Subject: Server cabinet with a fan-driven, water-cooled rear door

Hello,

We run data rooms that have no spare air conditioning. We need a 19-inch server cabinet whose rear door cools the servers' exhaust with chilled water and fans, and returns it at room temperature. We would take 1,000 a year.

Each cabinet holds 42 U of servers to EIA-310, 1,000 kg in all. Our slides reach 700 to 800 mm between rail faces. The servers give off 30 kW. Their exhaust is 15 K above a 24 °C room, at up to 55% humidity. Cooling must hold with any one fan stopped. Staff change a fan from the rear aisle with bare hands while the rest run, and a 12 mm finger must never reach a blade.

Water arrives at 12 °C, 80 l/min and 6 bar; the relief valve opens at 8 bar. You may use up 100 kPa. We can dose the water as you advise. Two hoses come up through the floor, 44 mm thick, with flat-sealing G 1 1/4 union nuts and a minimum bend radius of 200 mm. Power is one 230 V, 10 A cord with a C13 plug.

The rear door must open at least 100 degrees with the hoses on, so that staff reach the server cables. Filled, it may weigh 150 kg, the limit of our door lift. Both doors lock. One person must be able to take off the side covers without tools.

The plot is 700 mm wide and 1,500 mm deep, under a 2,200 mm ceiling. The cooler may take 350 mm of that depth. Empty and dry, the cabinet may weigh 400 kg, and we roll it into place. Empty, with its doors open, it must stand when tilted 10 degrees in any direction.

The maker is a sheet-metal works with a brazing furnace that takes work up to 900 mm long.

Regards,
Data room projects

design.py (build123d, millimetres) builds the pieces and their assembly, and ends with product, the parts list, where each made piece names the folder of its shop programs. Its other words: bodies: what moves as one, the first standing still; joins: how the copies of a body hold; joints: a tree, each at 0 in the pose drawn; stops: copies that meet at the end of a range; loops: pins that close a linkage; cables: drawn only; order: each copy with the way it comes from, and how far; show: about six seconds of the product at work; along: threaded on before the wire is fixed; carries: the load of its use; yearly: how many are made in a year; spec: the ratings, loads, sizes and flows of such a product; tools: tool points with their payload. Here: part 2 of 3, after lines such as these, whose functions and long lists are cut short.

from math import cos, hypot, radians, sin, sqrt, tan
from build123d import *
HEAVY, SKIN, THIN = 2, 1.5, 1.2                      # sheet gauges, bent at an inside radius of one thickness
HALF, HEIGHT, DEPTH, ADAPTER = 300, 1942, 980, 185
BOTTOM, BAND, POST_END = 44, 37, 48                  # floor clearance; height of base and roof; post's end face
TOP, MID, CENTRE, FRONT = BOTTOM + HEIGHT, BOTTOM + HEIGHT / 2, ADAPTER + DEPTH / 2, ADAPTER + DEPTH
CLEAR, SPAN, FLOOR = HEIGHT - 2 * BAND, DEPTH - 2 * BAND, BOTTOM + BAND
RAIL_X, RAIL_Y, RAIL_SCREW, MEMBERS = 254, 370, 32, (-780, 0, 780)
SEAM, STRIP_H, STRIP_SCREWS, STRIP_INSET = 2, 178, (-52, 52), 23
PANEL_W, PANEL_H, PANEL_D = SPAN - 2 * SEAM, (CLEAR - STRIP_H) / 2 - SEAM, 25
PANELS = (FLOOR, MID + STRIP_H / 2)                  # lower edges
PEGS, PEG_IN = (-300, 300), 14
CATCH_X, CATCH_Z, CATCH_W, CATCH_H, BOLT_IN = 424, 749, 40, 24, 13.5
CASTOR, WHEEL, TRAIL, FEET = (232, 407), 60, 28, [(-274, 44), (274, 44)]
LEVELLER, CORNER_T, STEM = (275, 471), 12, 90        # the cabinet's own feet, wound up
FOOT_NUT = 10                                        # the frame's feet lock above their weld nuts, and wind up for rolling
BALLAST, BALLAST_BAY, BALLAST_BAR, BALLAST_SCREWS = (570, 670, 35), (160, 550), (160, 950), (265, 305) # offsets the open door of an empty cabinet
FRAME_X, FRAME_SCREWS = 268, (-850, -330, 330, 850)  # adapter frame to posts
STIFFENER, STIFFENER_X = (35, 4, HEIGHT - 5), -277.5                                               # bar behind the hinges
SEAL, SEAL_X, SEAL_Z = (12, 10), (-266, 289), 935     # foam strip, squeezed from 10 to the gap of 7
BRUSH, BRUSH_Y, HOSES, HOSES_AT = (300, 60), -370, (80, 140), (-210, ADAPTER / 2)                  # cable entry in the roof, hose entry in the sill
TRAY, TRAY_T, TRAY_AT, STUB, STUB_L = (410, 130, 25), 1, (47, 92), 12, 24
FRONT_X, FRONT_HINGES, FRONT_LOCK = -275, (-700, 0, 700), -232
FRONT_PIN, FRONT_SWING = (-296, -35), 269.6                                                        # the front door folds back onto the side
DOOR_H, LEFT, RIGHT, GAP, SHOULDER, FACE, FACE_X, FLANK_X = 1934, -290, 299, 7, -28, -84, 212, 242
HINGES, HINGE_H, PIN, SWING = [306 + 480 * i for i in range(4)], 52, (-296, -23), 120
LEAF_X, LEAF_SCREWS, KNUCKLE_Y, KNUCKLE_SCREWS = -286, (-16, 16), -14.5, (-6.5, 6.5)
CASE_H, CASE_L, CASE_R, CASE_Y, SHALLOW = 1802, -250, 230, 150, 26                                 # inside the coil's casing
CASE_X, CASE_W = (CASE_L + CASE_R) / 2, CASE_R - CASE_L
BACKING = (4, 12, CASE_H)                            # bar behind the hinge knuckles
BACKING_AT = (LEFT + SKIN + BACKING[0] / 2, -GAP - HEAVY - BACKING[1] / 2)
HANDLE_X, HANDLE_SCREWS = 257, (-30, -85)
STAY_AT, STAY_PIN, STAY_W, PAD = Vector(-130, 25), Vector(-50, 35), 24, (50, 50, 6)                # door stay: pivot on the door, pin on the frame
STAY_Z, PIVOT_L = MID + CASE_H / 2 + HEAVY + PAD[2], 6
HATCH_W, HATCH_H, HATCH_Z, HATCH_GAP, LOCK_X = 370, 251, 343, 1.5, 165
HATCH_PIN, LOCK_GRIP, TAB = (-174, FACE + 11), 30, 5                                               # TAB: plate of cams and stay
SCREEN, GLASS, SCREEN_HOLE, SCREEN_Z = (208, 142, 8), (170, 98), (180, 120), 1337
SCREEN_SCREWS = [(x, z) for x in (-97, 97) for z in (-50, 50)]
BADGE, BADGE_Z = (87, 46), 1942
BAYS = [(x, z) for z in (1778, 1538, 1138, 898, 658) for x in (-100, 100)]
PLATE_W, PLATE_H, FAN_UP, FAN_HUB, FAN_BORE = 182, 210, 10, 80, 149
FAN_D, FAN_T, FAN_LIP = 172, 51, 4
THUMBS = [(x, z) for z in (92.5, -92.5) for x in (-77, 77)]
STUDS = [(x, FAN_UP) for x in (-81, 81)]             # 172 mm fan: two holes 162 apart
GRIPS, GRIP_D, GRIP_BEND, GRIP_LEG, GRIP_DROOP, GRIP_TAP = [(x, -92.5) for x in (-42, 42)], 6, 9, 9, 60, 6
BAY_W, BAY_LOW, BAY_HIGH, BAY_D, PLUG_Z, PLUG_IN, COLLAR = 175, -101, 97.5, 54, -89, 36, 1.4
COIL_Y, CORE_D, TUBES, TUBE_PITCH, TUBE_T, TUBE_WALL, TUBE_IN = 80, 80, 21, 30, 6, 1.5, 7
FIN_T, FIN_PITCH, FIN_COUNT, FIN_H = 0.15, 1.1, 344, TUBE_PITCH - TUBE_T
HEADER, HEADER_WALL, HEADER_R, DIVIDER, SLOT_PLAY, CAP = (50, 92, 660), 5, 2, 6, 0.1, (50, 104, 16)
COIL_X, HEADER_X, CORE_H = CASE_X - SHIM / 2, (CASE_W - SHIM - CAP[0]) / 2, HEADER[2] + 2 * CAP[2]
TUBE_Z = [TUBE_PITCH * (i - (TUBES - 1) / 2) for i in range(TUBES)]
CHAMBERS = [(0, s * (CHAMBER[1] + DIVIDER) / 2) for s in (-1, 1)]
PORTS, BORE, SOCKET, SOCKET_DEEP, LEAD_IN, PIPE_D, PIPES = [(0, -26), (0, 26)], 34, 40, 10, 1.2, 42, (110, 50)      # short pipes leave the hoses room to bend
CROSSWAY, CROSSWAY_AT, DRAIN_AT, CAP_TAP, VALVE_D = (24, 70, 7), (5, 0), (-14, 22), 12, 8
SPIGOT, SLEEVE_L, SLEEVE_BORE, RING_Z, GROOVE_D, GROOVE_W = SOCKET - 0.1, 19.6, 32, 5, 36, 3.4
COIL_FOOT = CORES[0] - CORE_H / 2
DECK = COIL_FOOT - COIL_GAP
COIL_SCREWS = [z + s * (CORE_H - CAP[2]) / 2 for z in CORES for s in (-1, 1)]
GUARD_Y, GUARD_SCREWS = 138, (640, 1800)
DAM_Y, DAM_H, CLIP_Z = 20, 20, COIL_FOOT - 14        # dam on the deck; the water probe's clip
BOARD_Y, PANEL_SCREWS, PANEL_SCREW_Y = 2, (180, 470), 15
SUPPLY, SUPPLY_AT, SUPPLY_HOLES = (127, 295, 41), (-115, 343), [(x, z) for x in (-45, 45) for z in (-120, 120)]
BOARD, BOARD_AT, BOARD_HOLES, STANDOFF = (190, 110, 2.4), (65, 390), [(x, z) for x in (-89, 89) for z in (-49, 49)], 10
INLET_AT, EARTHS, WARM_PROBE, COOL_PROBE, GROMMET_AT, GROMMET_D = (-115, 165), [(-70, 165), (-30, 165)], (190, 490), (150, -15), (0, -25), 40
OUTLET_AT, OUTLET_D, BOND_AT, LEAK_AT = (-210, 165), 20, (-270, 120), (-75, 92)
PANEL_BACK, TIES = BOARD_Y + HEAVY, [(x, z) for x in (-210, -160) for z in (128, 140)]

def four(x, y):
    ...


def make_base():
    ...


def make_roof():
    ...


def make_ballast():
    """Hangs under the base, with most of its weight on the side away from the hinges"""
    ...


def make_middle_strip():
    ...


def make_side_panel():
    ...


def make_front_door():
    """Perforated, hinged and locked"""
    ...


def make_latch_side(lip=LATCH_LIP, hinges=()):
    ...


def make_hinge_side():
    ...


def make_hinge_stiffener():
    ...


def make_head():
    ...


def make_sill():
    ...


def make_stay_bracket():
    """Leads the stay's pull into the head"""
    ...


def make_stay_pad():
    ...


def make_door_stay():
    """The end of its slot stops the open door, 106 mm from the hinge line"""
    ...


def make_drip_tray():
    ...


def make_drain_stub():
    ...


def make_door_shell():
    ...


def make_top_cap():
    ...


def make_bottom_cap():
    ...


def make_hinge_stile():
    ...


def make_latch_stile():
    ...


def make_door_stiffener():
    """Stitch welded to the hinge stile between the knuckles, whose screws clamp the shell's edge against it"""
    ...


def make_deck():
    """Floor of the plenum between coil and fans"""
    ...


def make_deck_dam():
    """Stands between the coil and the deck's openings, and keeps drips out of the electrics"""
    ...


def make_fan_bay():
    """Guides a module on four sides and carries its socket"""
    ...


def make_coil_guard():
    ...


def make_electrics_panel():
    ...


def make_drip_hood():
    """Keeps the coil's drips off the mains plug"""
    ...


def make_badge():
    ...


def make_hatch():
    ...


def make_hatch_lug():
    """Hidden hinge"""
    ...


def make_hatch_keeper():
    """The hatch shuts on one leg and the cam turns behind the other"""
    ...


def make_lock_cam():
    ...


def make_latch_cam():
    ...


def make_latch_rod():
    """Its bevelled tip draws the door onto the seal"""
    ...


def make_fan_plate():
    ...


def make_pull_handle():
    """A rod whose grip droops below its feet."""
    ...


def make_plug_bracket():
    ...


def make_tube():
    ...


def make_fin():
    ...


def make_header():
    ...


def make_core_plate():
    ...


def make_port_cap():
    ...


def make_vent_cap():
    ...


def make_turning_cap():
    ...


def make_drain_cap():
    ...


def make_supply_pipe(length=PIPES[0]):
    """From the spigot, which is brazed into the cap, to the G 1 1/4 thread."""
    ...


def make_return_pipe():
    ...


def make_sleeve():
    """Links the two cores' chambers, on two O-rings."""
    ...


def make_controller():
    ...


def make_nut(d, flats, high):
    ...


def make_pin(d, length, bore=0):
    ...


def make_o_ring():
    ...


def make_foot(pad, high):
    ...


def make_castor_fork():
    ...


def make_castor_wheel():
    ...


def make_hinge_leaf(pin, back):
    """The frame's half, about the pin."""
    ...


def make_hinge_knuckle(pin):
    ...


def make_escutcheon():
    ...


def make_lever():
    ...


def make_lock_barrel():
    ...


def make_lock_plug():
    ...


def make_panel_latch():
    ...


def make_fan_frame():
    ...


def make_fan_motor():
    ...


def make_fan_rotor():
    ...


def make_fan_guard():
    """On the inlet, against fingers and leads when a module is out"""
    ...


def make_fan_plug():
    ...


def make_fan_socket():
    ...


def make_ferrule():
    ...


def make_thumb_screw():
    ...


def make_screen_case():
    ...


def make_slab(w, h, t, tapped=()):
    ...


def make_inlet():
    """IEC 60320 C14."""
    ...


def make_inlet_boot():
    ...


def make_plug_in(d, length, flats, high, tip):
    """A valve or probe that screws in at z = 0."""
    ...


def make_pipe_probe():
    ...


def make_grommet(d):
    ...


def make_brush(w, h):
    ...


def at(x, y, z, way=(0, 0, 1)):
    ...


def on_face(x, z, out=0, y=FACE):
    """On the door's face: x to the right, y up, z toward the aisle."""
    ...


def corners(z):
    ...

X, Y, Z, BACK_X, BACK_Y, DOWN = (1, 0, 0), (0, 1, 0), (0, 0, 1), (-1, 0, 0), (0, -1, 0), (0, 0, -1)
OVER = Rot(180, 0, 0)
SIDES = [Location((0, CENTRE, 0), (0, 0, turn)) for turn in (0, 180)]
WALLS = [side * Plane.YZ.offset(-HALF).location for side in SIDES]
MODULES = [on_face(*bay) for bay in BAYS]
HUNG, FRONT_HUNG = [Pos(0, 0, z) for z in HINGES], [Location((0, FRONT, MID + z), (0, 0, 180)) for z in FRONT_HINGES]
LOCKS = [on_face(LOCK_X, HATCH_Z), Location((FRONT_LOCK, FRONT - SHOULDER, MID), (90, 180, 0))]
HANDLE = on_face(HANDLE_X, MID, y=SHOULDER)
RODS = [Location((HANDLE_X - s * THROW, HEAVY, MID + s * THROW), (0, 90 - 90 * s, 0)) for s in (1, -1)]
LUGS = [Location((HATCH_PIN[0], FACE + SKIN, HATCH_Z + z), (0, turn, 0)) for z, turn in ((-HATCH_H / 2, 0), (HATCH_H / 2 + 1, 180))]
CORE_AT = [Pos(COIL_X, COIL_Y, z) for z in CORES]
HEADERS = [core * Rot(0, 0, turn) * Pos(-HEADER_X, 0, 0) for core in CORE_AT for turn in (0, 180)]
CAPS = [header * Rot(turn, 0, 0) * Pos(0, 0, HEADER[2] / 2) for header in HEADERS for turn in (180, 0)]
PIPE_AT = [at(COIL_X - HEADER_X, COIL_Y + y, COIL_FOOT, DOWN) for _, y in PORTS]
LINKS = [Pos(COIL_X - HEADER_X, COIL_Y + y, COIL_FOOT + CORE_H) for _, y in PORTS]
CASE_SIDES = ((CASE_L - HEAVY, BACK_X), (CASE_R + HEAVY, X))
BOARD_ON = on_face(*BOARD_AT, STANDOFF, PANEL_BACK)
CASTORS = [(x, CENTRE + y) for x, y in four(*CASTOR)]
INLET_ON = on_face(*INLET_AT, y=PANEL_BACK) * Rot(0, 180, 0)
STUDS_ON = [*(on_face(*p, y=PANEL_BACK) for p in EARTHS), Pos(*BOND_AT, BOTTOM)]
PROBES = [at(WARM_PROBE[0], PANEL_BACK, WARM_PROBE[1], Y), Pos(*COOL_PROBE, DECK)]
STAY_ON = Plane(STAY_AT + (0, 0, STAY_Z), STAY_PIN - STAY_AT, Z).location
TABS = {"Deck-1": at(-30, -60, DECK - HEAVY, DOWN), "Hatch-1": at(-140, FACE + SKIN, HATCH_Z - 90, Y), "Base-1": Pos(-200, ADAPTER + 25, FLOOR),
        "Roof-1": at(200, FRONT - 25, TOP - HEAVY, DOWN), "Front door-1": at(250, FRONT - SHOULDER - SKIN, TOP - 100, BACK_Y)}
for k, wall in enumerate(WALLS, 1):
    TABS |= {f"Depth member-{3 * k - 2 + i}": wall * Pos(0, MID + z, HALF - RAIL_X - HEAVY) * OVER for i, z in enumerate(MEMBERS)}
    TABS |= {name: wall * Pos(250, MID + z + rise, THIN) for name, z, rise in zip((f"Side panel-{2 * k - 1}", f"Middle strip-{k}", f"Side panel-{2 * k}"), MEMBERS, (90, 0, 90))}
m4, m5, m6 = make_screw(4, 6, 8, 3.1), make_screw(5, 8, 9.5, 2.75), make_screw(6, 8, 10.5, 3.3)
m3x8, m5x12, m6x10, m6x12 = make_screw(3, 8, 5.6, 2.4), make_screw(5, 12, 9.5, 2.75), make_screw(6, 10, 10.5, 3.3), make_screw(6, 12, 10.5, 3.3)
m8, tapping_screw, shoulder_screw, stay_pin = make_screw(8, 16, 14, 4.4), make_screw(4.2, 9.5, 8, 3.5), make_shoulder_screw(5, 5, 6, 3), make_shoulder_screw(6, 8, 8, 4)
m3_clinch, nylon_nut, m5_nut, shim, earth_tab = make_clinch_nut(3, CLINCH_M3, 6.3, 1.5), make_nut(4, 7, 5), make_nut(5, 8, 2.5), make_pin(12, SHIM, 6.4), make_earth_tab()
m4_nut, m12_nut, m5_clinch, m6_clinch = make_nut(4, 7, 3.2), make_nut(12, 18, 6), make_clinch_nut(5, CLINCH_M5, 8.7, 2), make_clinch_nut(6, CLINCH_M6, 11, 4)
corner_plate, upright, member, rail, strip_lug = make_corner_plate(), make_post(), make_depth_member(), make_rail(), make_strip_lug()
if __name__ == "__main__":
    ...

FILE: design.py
    strip, side_panel, panel_latch, peg = make_middle_strip(), make_side_panel(), make_panel_latch(), make_pin(5, 8)
    fork, wheel, leveller, foot, weld_nut = make_castor_fork(), make_castor_wheel(), make_foot(30, 7), make_foot(50, 18), make_nut(12, 19, FOOT_NUT)

    leaf, knuckle, bumper, hatch_lug, rod = make_hinge_leaf(PIN, 6.5), make_hinge_knuckle(PIN), make_pin(12, GAP), make_hatch_lug(), make_latch_rod()
    front_leaf, front_knuckle, stay_pad, fan_guard = make_hinge_leaf(FRONT_PIN, 4), make_hinge_knuckle(FRONT_PIN), make_stay_pad(), make_fan_guard()
    barrel, lock_plug, lock_nut, lock_cam = make_lock_barrel(), make_lock_plug(), make_nut(16, 24, 8), make_lock_cam()
    bay, socket, plate, pull, bracket, plug = make_fan_bay(), make_fan_socket(), make_fan_plate(), make_pull_handle(), make_plug_bracket(), make_fan_plug()
    fan, motor, rotor, stud, ferrule, thumb_screw = make_fan_frame(), make_fan_motor(), make_fan_rotor(), make_pin(4, 12), make_ferrule(), make_thumb_screw()
    tube, fin, header, core_plate, port_cap, turning_cap = make_tube(), make_fin(), make_header(), make_core_plate(), make_port_cap(), make_turning_cap()
    sleeve, o_ring, valve, air_probe, standoff = make_sleeve(), make_o_ring(), make_plug_in(8, 12, 13, 5, 3), make_plug_in(5, 6, 8, 4, 20), make_pin(4.2, STANDOFF, 3)
    side_seal, end_seal = make_slab(SEAL[0], 2 * SEAL_Z + SEAL[0], SEAL[1]), make_slab(SEAL_X[1] - SEAL_X[0] - SEAL[0], *SEAL)
    assembly = Compound(children=[
        Location((0, CENTRE, FLOOR), (180, 0, 0)) * make_base(),  # Base-1
        Location((0, CENTRE, TOP), (0, 180, 0)) * make_roof(),  # Roof-1
        *[p * Pos(-HALF, -DEPTH / 2) * corner_plate for p in corners(FLOOR - HEAVY - CORNER_T / 2)],  # Corner plate
        Location((0, CENTRE, FLOOR - HEAVY - BALLAST[2])) * make_ballast(),  # Ballast-1
        *[Pos(x, CENTRE + y, FLOOR) * m8 for x, y in four(*BALLAST_SCREWS)],  # Ballast screw
        *[p * Pos(-HALF, -DEPTH / 2) * upright for p in corners(MID)],  # Post
        *[p * Pos(0, MID + z, HALF - RAIL_X) * OVER * member for p in WALLS for z in MEMBERS],  # Depth member
        *[p * Pos(s * (RAIL_Y - RAIL_SCREW), MID + z, HALF - RAIL_X - HEAVY) * OVER * m5_clinch for p in WALLS for z in MEMBERS for s in (-1, 1)],  # Rail nut
        *[p * Pos(THIN - HALF, -SPAN / 2) * strip_lug for p in corners(MID)],  # Strip lug
        *[p * at(THIN + HEAVY - HALF, STRIP_INSET - SPAN / 2, z, X) * m5_clinch for p in corners(MID) for z in STRIP_SCREWS],  # Strip nut
        *[p * Pos(-RAIL_X, -RAIL_Y) * rail for p in corners(MID)],  # Rail
        *[p * at(HEAVY - RAIL_X, RAIL_SCREW - RAIL_Y, z, X) * m5 for p in corners(MID) for z in MEMBERS],  # Rail screw
        *[p * Pos(0, MID) * strip for p in WALLS],  # Middle strip
        *[p * Pos(x, MID + z) * OVER * m5 for p in WALLS for x, z in four(SPAN / 2 - STRIP_INSET, STRIP_SCREWS[1])],  # Strip screw
        *[p * Pos(PEG_IN - HALF, y, z - t) * peg for p in SIDES for z, t in zip(PANELS, (HEAVY, THIN)) for y in PEGS],  # Peg
        *[p * Pos(0, z + PANEL_H / 2) * side_panel for p in WALLS for z in PANELS],  # Side panel
        *[p * Pos(0, z + CATCH_Z) * Rot(0, 0, turn) * Pos(CATCH_X, 0) * panel_latch for p in WALLS for z in PANELS for turn in (180, 0)],  # Panel latch
        *[Pos(*p) * fork for p in CASTORS],  # Castor fork
        *[at(x, y - TRAIL, WHEEL / 2, X) * wheel for x, y in CASTORS],  # Castor wheel
        *[Pos(x, CENTRE + y, 33) * leveller for x, y in four(*LEVELLER)],  # Cabinet foot
        Location((0, CENTRE + BRUSH_Y, TOP)) * make_brush(*BRUSH),  # Cable brush-1
        Location((*HOSES_AT, BOTTOM + HEAVY)) * make_brush(*HOSES),  # Hose brush-1
        Location(((FRONT_X - LEFT) / 2, FRONT - SHOULDER, MID), (90, 0, 0)) * make_front_door(),  # Front door-1
        *[at(FRONT_X, FRONT, MID + z, Y) * bumper for z in (-500, 500)],  # Bumper
        at(FRONT_X + 20, FRONT - SHOULDER, MID + 300, Y) * bumper,  # Bumper-3
        *[at(s * FRAME_X, ADAPTER + HEAVY, MID + z, Y) * m6_clinch for s in (-1, 1) for z in FRAME_SCREWS],  # Frame nut
        *[at(s * FRAME_X, ADAPTER - HEAVY, MID + z, BACK_Y) * m6x10 for s in (-1, 1) for z in FRAME_SCREWS],  # Frame screw
        Location((-HALF, 0, MID)) * make_hinge_side(),  # Hinge side-1
        Location((STIFFENER_X, HEAVY + STIFFENER[1] / 2, MID)) * make_hinge_stiffener(),  # Hinge stiffener-1
        Location((HALF, 0, MID), (0, 180, 0)) * make_latch_side(),  # Latch side-1
        Location((0, 0, TOP)) * make_head(),  # Head-1
        Location((0, 0, BOTTOM)) * make_sill(),  # Sill-1
        Location((STAY_PIN.X, (ADAPTER - HEAVY) / 2, STAY_Z + PIVOT_L + PAD[2])) * make_stay_bracket(),  # Stay bracket-1
        *[p * stay_pad for p in (Pos(STAY_AT + (0, 0, STAY_Z - PAD[2])), Pos(STAY_PIN + (0, 0, STAY_Z + PIVOT_L)))],  # Stay pad
        *[p * stay_pin for p in (STAY_ON, Pos(STAY_PIN + (0, 0, STAY_Z + PIVOT_L)) * OVER)],  # Stay pin
        STAY_ON * make_door_stay(),  # Door stay-1
        *[Pos(*p, BOTTOM + HEAVY) * weld_nut for p in FEET],  # Foot nut
        *[Pos(*p) * foot for p in FEET],  # Frame foot
        *[Pos(x, CENTRE + y, FLOOR) * m12_nut for x, y in four(*LEVELLER)],  # Leveller nut
        *[Pos(*p, BOTTOM + HEAVY + FOOT_NUT) * m12_nut for p in FEET],  # Foot lock nut
        Location((*TRAY_AT, BOTTOM + HEAVY)) * make_drip_tray(),  # Drip tray-1
        Location((*TRAY_AT, BOTTOM + HEAVY + TRAY_T), (180, 0, 0)) * make_drain_stub(),  # Drain stub-1
        Location((*LEAK_AT, BOTTOM + HEAVY + TRAY_T)) * make_slab(120, 12, 4),  # Leak sensor-1
        *[on_face(x, MID, y=0) * side_seal for x in SEAL_X],  # Side seal
        *[on_face(sum(SEAL_X) / 2, MID + s * SEAL_Z, y=0) * end_seal for s in (1, -1)],  # End seal
        *[p * Pos(*PIN) * leaf for p in HUNG],  # Hinge leaf
        *[p * Pos(*PIN) * knuckle for p in HUNG],  # Hinge knuckle
        *[p * at(LEAF_X, HEAVY + STIFFENER[1], z, Y) * m6x12 for p in HUNG for z in LEAF_SCREWS],  # Leaf screw
        *[p * Pos(*FRONT_PIN) * front_leaf for p in FRONT_HUNG],  # Front leaf
        *[p * Pos(*FRONT_PIN) * front_knuckle for p in FRONT_HUNG],  # Front knuckle
        *[p * at(LEAF_X, HEAVY, z, Y) * m6 for p in FRONT_HUNG for z in LEAF_SCREWS],  # Front leaf screw
        *[p * at(LEFT + SKIN, KNUCKLE_Y, z, X) * m5 for p in FRONT_HUNG for z in KNUCKLE_SCREWS],  # Knuckle screw
        *[p * at(LEFT + SKIN + BACKING[0], KNUCKLE_Y, z, X) * m5x12 for p in HUNG for z in KNUCKLE_SCREWS],  # Hinge screw
        Location((0, 0, MID)) * make_door_shell(),  # Door shell-1
        Location((0, 0, MID + DOOR_H / 2)) * make_top_cap(),  # Top cap-1
        Location((0, 0, MID - DOOR_H / 2)) * make_bottom_cap(),  # Bottom cap-1
        Location((0, 0, MID)) * make_hinge_stile(),  # Hinge stile-1

        Location((*BACKING_AT, MID)) * make_door_stiffener(),  # Door stiffener-1
        Location((0, 0, MID)) * make_latch_stile(),  # Latch stile-1
        Location((0, 0, DECK)) * make_deck(),  # Deck-1
        on_face(CASE_X, DECK + DAM_H / 2, y=DAM_Y) * make_deck_dam(),  # Deck dam-1
        on_face(0, BADGE_Z) * make_badge(),  # Badge-1
        on_face(0, SCREEN_Z) * make_screen_case(),  # Screen-1
        on_face(0, SCREEN_Z, SCREEN[2] - 2) * make_slab(*GLASS, 1.5),  # Screen glass-1
        *[on_face(x, SCREEN_Z + z, -SKIN) * OVER * m4 for x, z in SCREEN_SCREWS],  # Screen screw
        on_face(0, HATCH_Z) * OVER * make_hatch(),  # Hatch-1
        *[p * hatch_lug for p in LUGS],  # Hatch lug
        *[p * Pos(0, HATCH_PIN[1] - FACE - SKIN) * shoulder_screw for p in LUGS],  # Hatch pin
        Location((LOCK_X + 37, FACE + SKIN, HATCH_Z)) * make_hatch_keeper(),  # Hatch keeper-1
        *[p * barrel for p in LOCKS],  # Lock barrel
        *[p * lock_plug for p in LOCKS],  # Lock plug
        *[p * at(0, 0, -SKIN, DOWN) * lock_nut for p in LOCKS],  # Lock nut
        *[p * Pos(0, 0, -LOCK_GRIP) * OVER * lock_cam for p in LOCKS],  # Lock cam
        *[p * Pos(0, 0, -LOCK_GRIP - TAB) * OVER * m5 for p in LOCKS],  # Cam screw
        at(HANDLE_X, HEAVY, MID, Y) * m5,  # Cam screw-3
        HANDLE * make_escutcheon(),  # Escutcheon-1

        HANDLE * make_lever(),  # Lever-1
        HANDLE * Pos(0, -69, 10) * make_pin(12, 4.5),  # Lever lock-1
        *[HANDLE * Pos(0, z, -SKIN) * OVER * m4 for z in HANDLE_SCREWS],  # Escutcheon screw
        on_face(HANDLE_X, MID, y=HEAVY) * Rot(0, 0, -45) * make_latch_cam(),  # Latch cam-1
        *[p * rod for p in RODS],  # Latch rod
        *[p * Rot(-90, 0, 0) * shoulder_screw for p in RODS],  # Rod pin
        *[p * Pos(0, (BAY_LOW + BAY_HIGH) / 2, -BAY_D - THIN) * bay for p in MODULES],  # Fan bay
        *[p * Pos(0, PLUG_Z, -BAY_D) * OVER * socket for p in MODULES],  # Fan socket
        *[p * plate for p in MODULES],  # Fan plate
        *[p * Pos(0, GRIPS[0][1], SKIN) * pull for p in MODULES],  # Pull handle
        *[p * Pos(0, GRIPS[0][1]) * bracket for p in MODULES],  # Plug bracket
        *[p * Pos(*q, -THIN) * OVER * m3x8 for p in MODULES for q in GRIPS],  # Handle screw
        *[p * Pos(0, PLUG_Z, -PLUG_IN) * plug for p in MODULES],  # Fan plug
        *[p * Pos(0, FAN_UP) * fan for p in MODULES],  # Fan frame
        *[p * Pos(0, FAN_UP) * motor for p in MODULES],  # Fan motor
        *[p * Pos(0, FAN_UP) * rotor for p in MODULES],  # Fan rotor
        *[p * Pos(0, FAN_UP, -FAN_T) * fan_guard for p in MODULES],  # Fan guard
        *[p * Pos(*q, SKIN) * OVER * stud for p in MODULES for q in STUDS],  # Fan stud
        *[p * Pos(*q, -FAN_LIP) * OVER * Rot(0, 0, 90) * nylon_nut for p in MODULES for q in STUDS],  # Fan nut
        *[p * Pos(*q) * ferrule for p in MODULES for q in THUMBS],  # Ferrule
        *[p * Pos(*q) * thumb_screw for p in MODULES for q in THUMBS],  # Thumb screw
        *[p * Pos(0, 0, z) * tube for p in CORE_AT for z in TUBE_Z],  # Tube
        *[p * Pos(-FIN_PITCH * (FIN_COUNT - 1) / 2, -CORE_D / 2, z + TUBE_T / 2) * fin for p in CORE_AT for z in [TUBE_Z[0] - TUBE_PITCH] + TUBE_Z],  # Fin
        *[p * Rot(turn, 0, 0) * Pos(0, 0, (TUBE_PITCH * TUBES + FIN_H) / 2) * core_plate for p in CORE_AT for turn in (180, 0)],  # Core plate
        *[p * header for p in HEADERS],  # Header
        *[CAPS[i] * port_cap for i in (0, 1, 4)],  # Port cap
        *[CAPS[i] * turning_cap for i in (3, 6, 7)],  # Turning cap
        CAPS[2] * make_drain_cap(),  # Drain cap-1
        CAPS[5] * make_vent_cap(),  # Vent cap-1
        PIPE_AT[0] * make_supply_pipe(),  # Supply pipe-1
        PIPE_AT[1] * make_return_pipe(),  # Return pipe-1
        *[p * sleeve for p in LINKS],  # Sleeve
        *[p * Pos(0, 0, z) * o_ring for p in LINKS for z in (-RING_Z, RING_Z)],  # Sleeve ring
        *[CAPS[5] * Pos(*p, CAP[2]) * valve for p in CHAMBERS],  # Bleed valve
        CAPS[2] * Pos(*DRAIN_AT, CAP[2]) * valve,  # Drain valve-1
        *[at(x, COIL_Y, z, way) * m6x12 for x, way in CASE_SIDES for z in COIL_SCREWS],  # Coil screw
        *[at(CASE_R, COIL_Y, z, BACK_X) * shim for z in COIL_SCREWS],  # Coil shim
        on_face(CASE_X, COIL_FOOT + CORE_H, y=CASE_Y + 2 * SKIN) * make_coil_guard(),  # Coil guard-1
        *[at(x + SKIN * way[0], GUARD_Y, z, way) * tapping_screw for x, way in CASE_SIDES for z in GUARD_SCREWS],  # Guard screw
        Location((0, 0, 0)) * make_electrics_panel(),  # Electrics panel-1
        *[at(x, PANEL_SCREW_Y, z, way) * m5 for x, way in CASE_SIDES for z in PANEL_SCREWS],  # Panel screw
        *[at(x - 2 * HEAVY * way[0], PANEL_SCREW_Y, z, way) * OVER * m5_clinch for x, way in CASE_SIDES for z in PANEL_SCREWS],  # Panel nut
        on_face(*SUPPLY_AT, y=BOARD_Y) * make_slab(*SUPPLY, SUPPLY_HOLES),  # Power supply-1
        *[at(SUPPLY_AT[0] + x, PANEL_BACK, SUPPLY_AT[1] + z, Y) * m4 for x, z in SUPPLY_HOLES],  # Supply screw
        BOARD_ON * make_controller(),  # Controller-1
        *[BOARD_ON * Pos(*p, -STANDOFF) * standoff for p in BOARD_HOLES],  # Standoff
        *[BOARD_ON * Pos(*p, BOARD[2]) * m3x8 for p in BOARD_HOLES],  # Board screw
        INLET_ON * make_inlet(),  # Mains inlet-1
        INLET_ON * make_inlet_boot(),  # Inlet boot-1
        *[INLET_ON * Pos(x, 0, 3) * m3x8 for x in (-20, 20)],  # Inlet screw
        *[INLET_ON * Pos(x, 0, -HEAVY) * OVER * m3_clinch for x in (-20, 20)],  # Inlet nut
        Location((INLET_AT[0], PANEL_BACK, INLET_AT[1] + 40)) * make_drip_hood(),  # Drip hood-1
        *[p * stud for p in STUDS_ON],  # Earth stud
        *[p * Pos(0, 0, HEAVY) * m4_nut for p in STUDS_ON],  # Earth nut
        *[p * earth_tab for p in TABS.values()],  # Earth tab
        *[p * air_probe for p in PROBES],  # Air probe
        *[p * Pos(0, 0, -HEAVY) * OVER * m5_nut for p in PROBES],  # Probe nut
        Location((COIL_X - HEADER_X, COIL_Y + PORTS[1][1], CLIP_Z)) * make_pipe_probe(),  # Water probe-1
        Location((*GROMMET_AT, DECK)) * make_grommet(GROMMET_D),  # Deck grommet-1
        at(OUTLET_AT[0], PANEL_BACK, OUTLET_AT[1], Y) * make_grommet(OUTLET_D),  # Panel grommet-1
    ])


# ---- Product

def copies(name, last, first=1):
    return [f"{name}-{i}" for i in range(first, last + 1)]


def share(name, each, k):
    """The copies that belong to the k-th of several like groups."""
    return copies(name, each * k, each * (k - 1) + 1)


def put(names, way=None, travel=0):
    names = [names] if isinstance(names, str) else names
    return {"put": names, "from": way, "travel": travel} if way else {"put": names}


def lead(names, *path):
    return {"put": [names] if isinstance(names, str) else names, "path": path}


def made(name, material, finish):
    return {name: {"folder": name.lower().replace(" ", "_"), "material": material, "finish": finish}}


def male(d, pitch, start, end, is_male=True):
    return {"male": is_male, "d": d, "pitch": pitch, "from": start, "to": end}


def female(*thread):
    return male(*thread, False)


def spot(place, *point):
    return tuple((place * Pos(*point)).position)


PAINT, STEEL, PLATE, BLACK = "#4b4945 paint", "steel DC01", "mild steel S235", "#1c1c1c paint"
FAN = "axial fan 172 x 51 48 V 140 W 546 CFM 1000 Pa, with inlet guard"
LOCK = "quarter-turn cam lock M16 with detents"
LEVER, CAPTIVE = "lockable lever handle with detents", "captive panel screw M4, self-clinching"
HMI, CASTOR_NAME = "touch screen 8 in 12 V 5 W with Ethernet and brass inserts", "swivel castor 60, stem M12, 350 kg"
VALVE = {"bought": "bleed and drain valve M8 with bonded seal", "material": "stainless steel 304", "threads": [male(8, 1.25, (0, 0, 0), (0, 0, -12))]}
PIVOT = {"bought": "low-head shoulder screw 6 x 6 M5, with locking patch", "material": "stainless steel 304", "threads": [male(5, 0.8, (0, 0, 0), (0, 0, -5))]}
FOAM = {"bought": "self-adhesive EPDM foam strip 12 x 10, semi-closed cell, 5 kPa", "material": "foam", "finish": "black rubber"}
PIECES = {}
for name in ("Base", "Roof", "Post", "Depth member", "Strip lug", "Middle strip", "Side panel", "Front door", "Hinge side", "Latch side",
             "Head", "Sill", "Door shell", "Top cap", "Bottom cap", "Hinge stile", "Latch stile", "Deck", "Deck dam", "Hatch",
             "Hatch keeper", "Fan bay", "Fan plate", "Coil guard", "Stay bracket"):
    PIECES |= made(name, STEEL, PAINT)
for name in ("Plug bracket", "Electrics panel", "Drip hood"):
    PIECES |= made(name, STEEL, "zinc steel")
for name in ("Corner plate", "Ballast", "Hinge stiffener", "Door stiffener", "Stay pad", "Hatch lug"):
    PIECES |= made(name, PLATE, PAINT)
for name in ("Lock cam", "Latch cam", "Latch rod", "Door stay"):
    PIECES |= made(name, PLATE, "zinc steel")
for name in ("Header", "Port cap", "Turning cap", "Drain cap", "Vent cap", "Supply pipe", "Return pipe", "Sleeve"):
    PIECES |= made(name, "aluminium 6063-T6", "aluminium")
for name in ("Fin", "Core plate"):
    PIECES |= made(name, "aluminium 3003 brazing sheet", "aluminium")
for name in ("Drip tray", "Drain stub"):
    PIECES |= made(name, "stainless steel 304", "stainless steel")
PIECES |= (made("Rail", "galvanised steel DX51D", "zinc steel") | made("Tube", "aluminium 3003-H14", "aluminium") | made("Pull handle", PLATE, "#33312e paint")
           | made("Badge", "aluminium 5052-H32", "white paint") | made("Controller", "FR4", "green plastic"))
for standard, names in {  # cam and handle screws go in with threadlocker
        "ISO7380 M5x8": ("Rail screw", "Knuckle screw", "Panel screw", "Cam screw"), "ISO7380 M5x12": ("Hinge screw",), "ISO7380 M8x16": ("Ballast screw",),
        "ISO7380 M6x8": ("Front leaf screw",), "ISO7380 M6x10": ("Frame screw",), "ISO7380 M6x12": ("Leaf screw", "Coil screw"),
        "ISO7045 M4x6": ("Screen screw", "Escutcheon screw", "Supply screw"), "ISO7045 M3x8": ("Handle screw", "Board screw", "Inlet screw"),
        "ISO10511 M4": ("Fan nut",), "ISO4032 M4": ("Earth nut",), "ISO4035 M5": ("Probe nut",), "ISO4035 M16x1.5": ("Lock nut",),
        "ISO4035 M12": ("Leveller nut", "Foot lock nut"), "ISO7089 M6": ("Coil shim",), "TAPPING 4.2x9.5": ("Guard screw",),
        "CLINCH M3": ("Inlet nut",), "CLINCH M5": ("Rail nut", "Strip nut", "Panel nut"), "CLINCH M6": ("Frame nut",), "STUD M5x8": ("Peg",),
        "STUD M4x12": ("Fan stud", "Earth stud"), "STANDOFF M3x10": ("Standoff",), "ORING 36x2.5": ("Sleeve ring",)}.items():
    PIECES |= {name: {"bought": standard} for name in names}
for leaf_name, knuckle_name, (x, y), angle in (("Hinge leaf", "Hinge knuckle", PIN, 180), ("Front leaf", "Front knuckle", FRONT_PIN, 270)):
    unit = {"bought": f"screw-on corner hinge 52, {angle} deg", "material": PLATE, "finish": PAINT}
    PIECES[leaf_name] = unit | {"threads": [female(6, 1, (LEAF_X - x, -y, z), (LEAF_X - x, 0.5 - GAP - y, z)) for z in LEAF_SCREWS]}
    PIECES[knuckle_name] = unit | {"threads": [female(5, 0.8, (6, KNUCKLE_Y - y, z), (-2, KNUCKLE_Y - y, z)) for z in KNUCKLE_SCREWS]}
PIECES["Fan stud"]["finish"], PIECES["Sleeve ring"]["material"] = PAINT, "rubber EPDM"
PIECES |= {
    "Strip screw": {"bought": "ISO7380 M5x8", "finish": "blackened steel"},
    "Panel latch": {"bought": "snap-in slide latch clip", "material": "PA6", "finish": "#3c3b38 plastic", "flexible": True},
    "Castor fork": {"bought": CASTOR_NAME, "finish": "zinc steel", "threads": [male(12, 1.75, (0, 0, 67), (0, 0, 81))]},
    "Castor wheel": {"bought": CASTOR_NAME, "material": "PA6", "finish": "#3a3a3a plastic"},
    "Cabinet foot": {"bought": "levelling foot 30 M12", "finish": BLACK, "threads": [male(12, 1.75, (0, 0, 21), (0, 0, STEM))]},
    "Frame foot": {"bought": "levelling foot 50 M12", "finish": "#303030 paint", "threads": [male(12, 1.75, (0, 0, 37), (0, 0, STEM))]},
    "Foot nut": {"bought": "weld nut DIN 929 M12", "material": PLATE, "finish": PAINT, "threads": [female(12, 1.75, (0, 0, 0), (0, 0, FOOT_NUT))]},
    "Cable brush": {"bought": "self-adhesive brush entry 300 x 60", "material": "PA6", "finish": "black plastic", "grams": 120},
    "Hose brush": {"bought": "self-adhesive brush entry 140 x 80", "material": "PA6", "finish": "black plastic", "grams": 70},
    "Bumper": {"bought": "self-adhesive bumper 12 x 7", "material": "rubber", "finish": "black rubber"},
    "Leak sensor": {"bought": "leak sensing tape 5 V, with a loop of sensing cord", "material": "PVC", "finish": "orange plastic"},
    "Side seal": FOAM, "End seal": FOAM,
    "Stay pin": {"bought": "low-head shoulder screw 8 x 6 M6, 12.9, with locking patch", "material": "alloy steel 42CrMo4", "threads": [male(6, 1, (0, 0, 0), (0, 0, -8))]},
    "Earth tab": {"bought": "twin earth tab 6.3, weld-on", "material": "stainless steel 304"},
    "Screen": {"bought": HMI, "material": "ABS V0", "finish": PAINT, "grams": 600, "threads": [female(4, 0.7, (*p, 0), (*p, 6)) for p in SCREEN_SCREWS]},
    "Screen glass": {"bought": HMI, "material": "glass", "finish": "#b4c8f5 plastic"},
    "Hatch pin": PIVOT, "Rod pin": PIVOT, "Bleed valve": VALVE, "Drain valve": VALVE,
    "Lock barrel": {"bought": LOCK, "material": "zinc", "finish": "chrome", "threads": [male(16, 1.5, (0, 0, 0), (0, 0, 1 - LOCK_GRIP))]},
    "Lock plug": {"bought": LOCK, "material": "zinc", "finish": "chrome", "threads": [female(5, 0.8, (0, 0, 0.2 - LOCK_GRIP - TAB), (0, 0, 10.2 - LOCK_GRIP - TAB))]},
    "Escutcheon": {"bought": LEVER, "material": "zinc", "finish": PAINT, "threads": [female(4, 0.7, (0, z, 0), (0, z, 6)) for z in HANDLE_SCREWS]},
    "Lever": {"bought": LEVER, "material": "zinc", "finish": PAINT, "threads": [female(5, 0.8, (0, 0, SHOULDER - 1.8), (0, 0, SHOULDER + 8.2))]},
    "Lever lock": {"bought": LEVER, "material": "brass C360", "finish": "chrome"},
    "Fan socket": {"bought": "blind-mate socket 4 pole 48 V 8 A, ground makes first and breaks last, snap-in, float 2", "material": "PA6 V0", "finish": "black plastic"},
    "Fan plug": {"bought": "blind-mate plug 4 pole 48 V 8 A, ground makes first and breaks last, snap-in", "material": "PA6 V0", "finish": "black plastic"},
    "Fan frame": {"bought": FAN, "material": "PBT-GF30 V0", "finish": "#6cc040 plastic"},
    "Fan motor": {"bought": FAN, "finish": "#45433f paint", "grams": 400},
    "Fan rotor": {"bought": FAN, "material": "PBT-GF30 V0", "finish": "#58b032 plastic"},
    "Fan guard": {"bought": FAN, "finish": "blackened steel"},
    "Ferrule": {"bought": CAPTIVE, "material": "stainless steel 304", "finish": "blackened steel"},
    "Thumb screw": {"bought": CAPTIVE, "material": "stainless steel 304", "finish": "#5a5650 paint", "threads": [male(4, 0.7, (0, 0, 1), (0, 0, -4.2))]},
    "Power supply": {"bought": "enclosed power supply 230 V to 48 V 2000 W with fuse, fan and terminal cover", "material": "aluminium 5052-H32", "grams": 1900,
                     "threads": [female(4, 0.7, (*p, 0), (*p, 6)) for p in SUPPLY_HOLES]},
    "Mains inlet": {"bought": "mains inlet C14 250 V 10 A", "material": "PA6 V0", "finish": "black plastic"},
    "Inlet boot": {"bought": "insulating boot for a C14 inlet", "material": "rubber", "finish": "black rubber"},
    "Air probe": {"bought": "screw-in NTC air sensor M5", "material": "stainless steel 304", "threads": [male(5, 0.8, (0, 0, 0), (0, 0, -6))]},
    "Water probe": {"bought": "NTC sensor on a pipe clip 42", "material": "stainless steel 304", "flexible": True},
    "Deck grommet": {"bought": "grommet 40", "material": "rubber", "finish": "black rubber"},
    "Panel grommet": {"bought": "grommet 20", "material": "rubber", "finish": "black rubber"}}

FANS, TAB_ON = len(BAYS), dict(zip(TABS, copies("Earth tab", len(TABS))))

EACH_FAN, DOOR_PARTS = range(1, FANS + 1), [
    *[f"{name}-1" for name in ("Door shell", "Top cap", "Bottom cap", "Hinge stile", "Latch stile", "Deck", "Badge", "Screen", "Screen glass",
                               "Hatch keeper", "Escutcheon", "Drain cap", "Vent cap", "Supply pipe", "Return pipe", "Drain valve", "Coil guard",
                               "Electrics panel", "Power supply", "Controller", "Mains inlet", "Inlet boot", "Drip hood", "Water probe",
                               "Deck grommet", "Panel grommet", "Stay pad", "Stay pin", "Door stiffener", "Deck dam")], TAB_ON["Deck-1"],
    *[copy for name, count in {
        "Hinge knuckle": 4, "Hinge screw": 8, "Screen screw": 4, "Hatch lug": 2, "Hatch pin": 2, "Escutcheon screw": 2, "Fan bay": FANS,
        "Fan socket": FANS, "Tube": 2 * TUBES, "Fin": 2 * TUBES + 2, "Core plate": 4, "Header": 4, "Port cap": 3, "Turning cap": 3, "Sleeve": 2,
        "Sleeve ring": 4, "Bleed valve": 2, "Coil screw": 8, "Guard screw": 4, "Panel screw": 4, "Panel nut": 4, "Supply screw": 4, "Standoff": 4,
        "Board screw": 4, "Inlet screw": 2, "Inlet nut": 2, "Air probe": 2, "Probe nut": 2, "Earth stud": 2, "Earth nut": 2,
        "Coil shim": 4}.items() for copy in copies(name, count)]]
BODIES = {"cabinet": [], "door": DOOR_PARTS, "stay": ["Door stay-1"], "hatch": ["Hatch-1", "Lock barrel-1", "Lock nut-1", TAB_ON["Hatch-1"]],
          "front door": ["Front door-1", "Lock barrel-2", "Lock nut-2", "Bumper-3", TAB_ON["Front door-1"], *copies("Front knuckle", 3), *copies("Knuckle screw", 6)],
          "hatch key": ["Lock plug-1", "Lock cam-1", "Cam screw-1"], "front key": ["Lock plug-2", "Lock cam-2", "Cam screw-2"],
          "handle": ["Lever-1", "Lever lock-1", "Latch cam-1", "Cam screw-3", "Rod pin-1", "Rod pin-2"],
          "rod 1": ["Latch rod-1"], "rod 2": ["Latch rod-2"]}


def hinge(name, on, point, axis, span=None, **more):
    return {"name": name, "type": "hinge", "on": on, "moves": name, "at": point, "axis": axis, **({"range": span} if span else {}), **more}

JOINTS = [hinge("door", "cabinet", spot(HUNG[1], *PIN), DOWN, [0, SWING], after={"handle": 90}),
          hinge("stay", "door", spot(STAY_ON, 0, 0), Z),
          hinge("handle", "door", spot(HANDLE, 0, 0), BACK_Y, [0, 90], holds_by=["Escutcheon-1", "Lever-1"]),
          *[hinge(f"rod {k}", "handle", spot(p, 0, 0), Y) for k, p in enumerate(RODS, 1)],
          hinge("hatch", "door", (*HATCH_PIN, HATCH_Z), DOWN, [0, 97], after={"hatch key": 90}),      # ends on the edge of its opening, which bears a finger's push only
          hinge("hatch key", "hatch", spot(LOCKS[0], 0, 0), Y, [0, 90], holds_by=["Lock barrel-1", "Lock plug-1"]),
          hinge("front door", "cabinet", spot(FRONT_HUNG[1], *FRONT_PIN), DOWN, [0, FRONT_SWING], after={"front key": 90}),
          hinge("front key", "front door", spot(LOCKS[1], 0, 0), BACK_Y, [0, 90], holds_by=["Lock barrel-2", "Lock plug-2"])]
for k, (x, y) in enumerate(CASTORS, 1):
    BODIES[f"wheel {k}"] = [f"Castor wheel-{k}"]
    JOINTS.append(hinge(f"wheel {k}", "cabinet", (x, y - TRAIL, WHEEL / 2), X))
UNDONE = 6 * 360
for k, place in enumerate(MODULES, 1):
    screws = {f"screw {4 * k - 4 + i}": p for i, p in enumerate(THUMBS, 1)}
    BODIES[f"module {k}"] = [copy for name, each in {"Fan plate": 1, "Pull handle": 1, "Plug bracket": 1, "Fan plug": 1, "Fan frame": 1, "Fan motor": 1, "Fan guard": 1,
                                                     "Handle screw": 2, "Fan stud": 2, "Fan nut": 2, "Ferrule": 4}.items() for copy in share(name, each, k)]
    BODIES |= {f"fan {k}": [f"Fan rotor-{k}"], **{name: [copy] for name, copy in zip(screws, share("Thumb screw", 4, k))}}
    JOINTS += [*[hinge(name, "door", spot(place, *p), BACK_Y, [0, UNDONE], type="screw", pitch=0.7, comes_out=True) for name, p in screws.items()],
               hinge(f"module {k}", "door", spot(place, 0, 0), BACK_Y, [0, 80], type="slide", comes_out=True, after=dict.fromkeys(screws, UNDONE)),
               hinge(f"fan {k}", f"module {k}", spot(place, 0, FAN_UP), BACK_Y)]


def joined(how, one, others):
    return [[one, other, how] for other in others]


CORE_CAPS = [["Port cap-1", "Port cap-2"], ["Drain cap-1", "Turning cap-1"], ["Port cap-3", "Vent cap-1"], ["Turning cap-2", "Turning cap-3"]]
JOINS = [  # MIG and spot welds in a jig, before the coat, which is masked at threads, earth studs and earth tabs
    *joined("weld", "Base-1", copies("Post", 4) + copies("Corner plate", 4)), *joined("weld", "Roof-1", copies("Post", 4)),
    *[j for k in range(1, 5) for j in joined("weld", f"Post-{k}", [f"Strip lug-{k}", *share("Depth member", 3, 2 - k % 2)])],
    *[j for side in ("Hinge side-1", "Latch side-1") for j in joined("weld", side, ["Head-1", "Sill-1"])],
    *joined("weld", "Sill-1", copies("Foot nut", 2)), ["Drain stub-1", "Drip tray-1", "weld"], ["Earth stud-3", "Sill-1", "press"],
    ["Hinge stiffener-1", "Hinge side-1", "weld"], *joined("weld", "Stay bracket-1", ["Head-1", "Stay pad-2"]), ["Stay pad-1", "Top cap-1", "weld"],
    ["Drip hood-1", "Electrics panel-1", "weld"], *[[tab, owner, "weld"] for owner, tab in TAB_ON.items()],
    *joined("weld", "Door shell-1", ["Top cap-1", "Bottom cap-1", "Hinge stile-1", "Latch stile-1", "Deck-1", "Hatch keeper-1",
                                     *copies("Hatch lug", 2), *copies("Fan bay", FANS)]),
    *[j for name in ("Hinge stile-1", "Latch stile-1") for j in joined("weld", name, ["Top cap-1", "Bottom cap-1", "Deck-1", "Deck dam-1"])],
    ["Door stiffener-1", "Hinge stile-1", "weld"], ["Deck dam-1", "Deck-1", "weld"],      # the dam's seams are watertight
    *joined("press", "Base-1", ["Peg-1", "Peg-2", "Peg-5", "Peg-6"]),
    *[j for k in (1, 2) for j in joined("press", f"Middle strip-{k}", share("Peg", 2, 2 * k)) + joined("press", f"Post-{k}", share("Frame nut", 4, k))],
    *[j for k in range(1, 7) for j in joined("press", f"Depth member-{k}", share("Rail nut", 2, k))],
    *[j for k in range(1, 5) for j in joined("press", f"Strip lug-{k}", share("Strip nut", 2, k))],
    *joined("press", "Electrics panel-1", copies("Earth stud", 2) + copies("Standoff", 4) + copies("Panel nut", 4) + copies("Inlet nut", 2)),
    *[j for k in range(1, 5) for j in joined("snap", f"Side panel-{k}", share("Panel latch", 2, k))],
    *[j for k in EACH_FAN for j in joined("press", f"Fan plate-{k}", share("Fan stud", 2, k) + share("Ferrule", 4, k))],
    *[[f"Fan plug-{k}", f"Plug bracket-{k}", "snap"] for k in EACH_FAN], *[[f"Fan socket-{k}", f"Fan bay-{k}", "snap"] for k in EACH_FAN],
    ["Badge-1", "Door shell-1", "glue"], ["Leak sensor-1", "Drip tray-1", "glue"], *joined("glue", "Post-3", copies("Bumper", 2)),
    ["Side seal-1", "Hinge side-1", "glue"], ["Side seal-2", "Latch side-1", "glue"], ["End seal-1", "Head-1", "glue"], ["End seal-2", "Sill-1", "glue"],
    ["Drip tray-1", "Sill-1", "rests"], ["Cable brush-1", "Roof-1", "glue"], ["Hose brush-1", "Sill-1", "glue"], ["Bumper-3", "Front door-1", "glue"],
    ["Water probe-1", "Return pipe-1", "clamp"], ["Inlet boot-1", "Mains inlet-1", "press"], ["Deck grommet-1", "Deck-1", "snap"], ["Panel grommet-1", "Electrics panel-1", "snap"],
    # in a furnace: the fins carry their filler, the caps lie on foil, pipes and tubes get rings of filler; aged afterwards
    *joined("braze", "Port cap-1", ["Supply pipe-1", "Return pipe-1"]),
    *[j for k, caps in enumerate(CORE_CAPS, 1) for j in joined("braze", f"Header-{k}", caps + share("Tube", TUBES, (k + 1) // 2))]]
for k in (1, 2):
    plates = share("Core plate", 2, k)
    layers = [plates[0], *share("Tube", TUBES, k), plates[1]]
    JOINS += [j for i, fin_copy in enumerate(share("Fin", TUBES + 1, k)) for j in joined("braze", fin_copy, layers[i:i + 2])]


def core_steps(k):
    left, right = CORE_CAPS[2 * k - 2], CORE_CAPS[2 * k - 1]
    return {"group": f"core {k}", "steps": [
        put(f"Header-{2 * k - 1}"), put(share("Tube", TUBES, k), X, 20), put(f"Header-{2 * k}", X, 20), put(share("Fin", TUBES + 1, k), Y, 100),
        put(share("Core plate", 2, k), Y, 100), put([left[0], right[0]], DOWN, 30), put([left[1], right[1]], Z, 30),
        *([put(["Supply pipe-1", "Return pipe-1"], DOWN, 30)] if k == 1 else [])]}


def module_steps(k):
    nuts = share("Fan nut", 2, k)
    return {"group": f"module {k}", "steps": [
        put(f"Fan plate-{k}"), put(share("Fan stud", 2, k), BACK_Y, 20), put(share("Ferrule", 4, k) + share("Thumb screw", 4, k), BACK_Y, 20),
        put(f"Pull handle-{k}", BACK_Y, 20), put(f"Plug bracket-{k}", Y, 20), put(share("Handle screw", 2, k), Y, 50), put(f"Fan plug-{k}", Y, 30),
        put([f"Fan frame-{k}", f"Fan motor-{k}", f"Fan rotor-{k}", f"Fan guard-{k}"], Y, 70), lead(nuts[0], (0, 12, 0), (-30, 0, 0)), lead(nuts[1], (0, 12, 0), (30, 0, 0))]}


def both_sides(name, each, travel, way=1):
    return [put(share(name, each, 1), (-way, 0, 0), travel), put(share(name, each, 2), (way, 0, 0), travel)]


def fitted(name, *steps):
    """A piece whose nuts, tabs and pads go on before it is put in place."""
    return {"group": name, "steps": [put(name), *steps]}


def lock_steps(k, outside):
    inside = (0, -outside[1], 0)
    return [put([f"Lock barrel-{k}", f"Lock plug-{k}"], outside, 50), put(f"Lock nut-{k}", inside, 50)]


ORDER = [
    put("Base-1"), put(["Peg-1", "Peg-2", "Peg-5", "Peg-6", *copies("Corner plate", 4)], DOWN, 60), put(TAB_ON["Base-1"], Z, 20),
    *[fitted(f"Post-{k}", lead(share("Frame nut", 4, k), (0, 8, 0), (s * 60, 0, 0))) for k, s in ((1, 1), (2, -1))],
    put("@Post-1", Z, 50), put("@Post-2", Z, 50), put(["Post-3", "Post-4"], Z, 50),
    *[step for k, way in enumerate([BACK_X] * 3 + [X] * 3, 1) for step in (
        fitted(f"Depth member-{k}", put([*share("Rail nut", 2, k), TAB_ON[f"Depth member-{k}"]], way, 30)), put(f"@Depth member-{k}", way, 60))],
    *[step for k, s in enumerate((1, -1, 1, -1), 1) for step in (
        fitted(f"Strip lug-{k}", put(share("Strip nut", 2, k), (s, 0, 0), 30)), put(f"@Strip lug-{k}", (-s, 0, 0), 60))],
    fitted("Roof-1", put(TAB_ON["Roof-1"], DOWN, 50)), put("@Roof-1", Z, 50),
    put("Ballast-1", DOWN, 60), *[lead([f"Ballast screw-{k}", f"Ballast screw-{k + 2}"], (0, 0, 20), (s * 60, 0, 0)) for k, s in ((1, 1), (2, -1))],
    put(copies("Castor fork", 4) + copies("Castor wheel", 4), DOWN, 60), put(copies("Cabinet foot", 4), DOWN, 100),
    *[lead([f"Leveller nut-{k}", f"Leveller nut-{k + 2}"], (0, 0, 50), (s * 100, 0, 0)) for k, s in ((1, 1), (2, -1))],
    *[lead([f"Rail-{k}", f"Rail-{k + 2}"], (s * 100, 0, 0), (0, -1000, 0)) for k, s in ((1, 1), (2, -1))],
    *[lead(share("Rail screw", 3, k) + share("Rail screw", 3, k + 2), (s * 100, 0, 0), (0, 0, 1)) for k, s in ((1, 1), (2, -1))],
    fitted("Hinge side-1", lead("Hinge stiffener-1", (0, 10, 0), (80, 0, 0))), fitted("Head-1", put("Stay bracket-1", DOWN, 70), put("Stay pad-2", DOWN, 20)),
    {"group": "adapter frame", "steps": [
        put("Sill-1"), put("Earth stud-3", DOWN, 20), put(copies("Foot nut", 2), Z, 80), put("@Hinge side-1", BACK_X, 60), put("Latch side-1", X, 60),
        put("@Head-1", Z, 80), put(["Earth nut-3", "Hose brush-1"], Z, 80), put(copies("Frame foot", 2), DOWN, 100), put(copies("Foot lock nut", 2), Z, 80),
        put("Door stay-1", DOWN, 30), put("Stay pin-2", DOWN, 30), put(copies("Side seal", 2), BACK_Y, 20), put(copies("End seal", 2), BACK_Y, 20)]},
    put("@adapter frame", BACK_Y, 50), lead(share("Frame screw", 4, 1), (0, -30, 0), (60, 0, 0), (0, -200, 0)),
    lead(share("Frame screw", 4, 2), (0, -30, 0), (-60, 0, 0), (0, -200, 0)),
    {"group": "tray", "steps": [put("Drip tray-1"), put("Drain stub-1", DOWN, 30), put("Leak sensor-1", Z, 40)]},
    lead("@tray", (0, 0, 100), (0, -200, 0)),
    core_steps(1), core_steps(2),
    {"group": "sleeves", "steps": [put("Sleeve-1"), put(["Sleeve ring-1"], DOWN, 10), put(["Sleeve ring-2"], Z, 10)]},
    {"group": "sleeves 2", "steps": [put("Sleeve-2"), put(["Sleeve ring-3"], DOWN, 10), put(["Sleeve ring-4"], Z, 10)]},
    {"group": "coil", "steps": [put("@core 1"), put("@sleeves", Z, 30), put("@sleeves 2", Z, 30), put("@core 2", Z, 30),
                                put("Drain valve-1", DOWN, 20), put("Water probe-1", DOWN, 150)]},
    {"group": "electrics", "steps": [
        put("Electrics panel-1"), *[lead(share("Panel nut", 2, k), (s * 10, 0, 0), (0, 30, 0)) for k, s in ((1, 1), (2, -1))],
        put([*copies("Earth stud", 2), *copies("Standoff", 4), "Drip hood-1"], Y, 40), put(copies("Inlet nut", 2), BACK_Y, 30),
        put([*copies("Earth nut", 2), "Power supply-1", "Controller-1"], BACK_Y, 30), put(copies("Board screw", 4), BACK_Y, 50),
        put(["Mains inlet-1", "Air probe-1", "Panel grommet-1", *copies("Supply screw", 4)], Y, 100), put(copies("Inlet screw", 2), Y, 100),
        put(["Inlet boot-1", "Probe nut-1"], BACK_Y, 60)]},
    {"group": "hatch", "steps": [put("Hatch-1"), put(TAB_ON["Hatch-1"], Y, 30), *lock_steps(1, BACK_Y)]},
    fitted("Deck-1", put(TAB_ON["Deck-1"], DOWN, 20), put("Deck dam-1", Z, 20)), fitted("Top cap-1", put("Stay pad-1", Z, 80)),
    fitted("Hinge stile-1", put("Door stiffener-1", BACK_Y, 20)),
    {"group": "door", "steps": [
        put("Door shell-1"), put([*copies("Fan bay", FANS), *copies("Hatch lug", 2), "Hatch keeper-1"], Y, 100), put("@Deck-1", Y, 100),
        put("@Hinge stile-1", Y, 100), put("Latch stile-1", Y, 100), put("@Top cap-1", Z, 80), put("Bottom cap-1", DOWN, 80),
        put(copies("Hinge leaf", 4) + copies("Hinge knuckle", 4), BACK_X, 40), lead(copies("Hinge screw", 8), (60, 0, 0), (0, 200, 0)),
        put(["Badge-1", "Screen-1", "Screen glass-1", "Escutcheon-1", "Lever-1", "Lever lock-1", *copies("Fan socket", FANS)], BACK_Y, 100),
        put(copies("Screen screw", 4) + copies("Escutcheon screw", 2), Y, 250), put("Latch cam-1", Y, 200), put("Cam screw-3", Y, 200),
        put("@hatch", BACK_Y, 60), put("Lock cam-1", Y, 250), put("Cam screw-1", Y, 250),
        lead("Hatch pin-1", (0, 0, 20), (0, 250, 0)), lead("Hatch pin-2", (0, 0, -20), (0, 250, 0)),
        lead(["Deck grommet-1", "Air probe-2"], (0, 0, 15), (0, 20, 0), (0, 0, 15), (0, 200, 0)), lead("Probe nut-2", (0, 0, -15), (0, 200, 0)),
        put("@electrics", Y, 250), *both_sides("Panel screw", 2, 80),
        put("@coil", Y, 150), put(copies("Coil shim", 4), Y, 100), *both_sides("Coil screw", 4, 80), put(copies("Bleed valve", 2), Z, 90),
        put("Coil guard-1", Y, 40), *both_sides("Guard screw", 2, 80)]},
    put("@door", BACK_Y, 200), lead(copies("Leaf screw", 8), (0, 165, 0), (200, 0, 0), (0, 1100, 0)),
    lead("Stay pin-1", (0, 0, 20), (0, 140, 0), (0, 0, -100), (0, 1100, 0)),
    lead("Latch rod-1", (0, 0, -40), (0, 160, 0), (-200, 0, 0), (0, 1100, 0)), lead("Latch rod-2", (0, 0, 40), (0, 160, 0), (-200, 0, 0), (0, 1100, 0)),
    lead(copies("Rod pin", 2), (0, 165, 0), (-200, 0, 0), (0, 1100, 0)),
    *[step for k in EACH_FAN for step in (module_steps(k), put(f"@module {k}", BACK_Y, 80))],
    put(copies("Bumper", 2), Y, 20),
    {"group": "front door", "steps": [put("Front door-1"), put(TAB_ON["Front door-1"], BACK_Y, 30), *lock_steps(2, Y), put("Bumper-3", Y, 20),
                                      put(copies("Front leaf", 3) + copies("Front knuckle", 3), X, 40), lead(copies("Knuckle screw", 6), (-30, 0, 0), (0, -40, 0))]},
    put("@front door", Y, 50), lead(copies("Front leaf screw", 6), (0, -15, 0), (-100, 0, 0), (0, -200, 0), (0, 0, 150), (200, 0, 0)),
    lead("Lock cam-2", (0, -10, 0), (60, 0, 0), (0, -200, 0), (0, 0, 100), (-200, 0, 0)),
    lead("Cam screw-2", (0, -15, 0), (60, 0, 0), (0, -200, 0), (0, 0, 100), (-200, 0, 0)),
    *[step for k, way in ((1, BACK_X), (2, X)) for step in (
        fitted(f"Middle strip-{k}", lead(share("Peg", 2, 2 * k), (0, 0, -15), (-30 * way[0], 0, 0)), put(TAB_ON[f"Middle strip-{k}"], (-way[0], 0, 0), 30)),
        put(f"@Middle strip-{k}", way, 40), put(share("Strip screw", 4, k), way, 20))],
    *[fitted(f"Side panel-{k}", put(TAB_ON[f"Side panel-{k}"], (s, 0, 0), 30)) for k, s in enumerate((1, 1, -1, -1), 1)],
    *[{"put": [f"@Side panel-{k}"], "turn": {"at": (s * HALF, CENTRE, PANELS[(k + 1) % 2]), "axis": (0, s, 0), "angle": 4},
       "path": [(s * 0.7, 0, 10), (s * 50, 0, 0)]} for k, s in ((1, -1), (2, -1), (3, 1), (4, 1))],
    *both_sides("Panel latch", 4, 30), put("Cable brush-1", Z, 20)]


def wire(d, colour, *points, body="door"):
    """Each point is a place and the way that the wire runs there; a third entry names another body."""
    return {"d": d, "finish": f"{colour} rubber", "through": [[(*other, body)[0], place, way] for place, way, *other in points]}


def jack(x, y):
    return spot(BOARD_ON, x, y, BOARD[2]), Y


def down_the_plenum(lane, height):
    x, y = GROMMET_AT[0] + 5 * (lane % 4 - 1.5), GROMMET_AT[1] + 5 * (lane // 4) - 2
    return ((x, y, height), DOWN), ((x, y, DECK - 12), DOWN)


def through_panel(dx, dz):
    return [((OUTLET_AT[0] + dx, y, OUTLET_AT[1] + dz), BACK_Y) for y in (12, -12)]


def blade(owner, way, body="cabinet"):
    """A lead leaves (1) or meets (-1) an earth tab."""
    return spot(TABS[owner], 11.6 * way, 0, 11), tuple(Plane(TABS[owner]).z_dir * way), body


def over_the_hinge(x):
    """A loop that pays out as the door opens."""
    return ((x, 130, 260), Z, "cabinet"), ((x, 70, 270), DOWN, "cabinet")


SUPPLY_ON = on_face(*SUPPLY_AT, y=BOARD_Y)
EARTH, BONDING, FRAME_EARTH = (spot(p, 0, 0, 8) for p in STUDS_ON)
UNDER_SUPPLY = ((-115, -50, 135), X), ((40, -50, 230), Z)
CORD_Z, RIM_Z = BOTTOM + HEAVY + 5, BOTTOM + HEAVY + TRAY[2] + 5      # on the hose brush, and over the tray's rim
CABLES = [  # four-core fan leads
    *[wire(4, "black", (spot(p, 0, FAN_UP - FAN_BORE / 2 - 2, -12), DOWN), (spot(p, 0, PLUG_Z, 10 - PLUG_IN), Y), body=f"module {k}") for k, p in enumerate(MODULES, 1)],
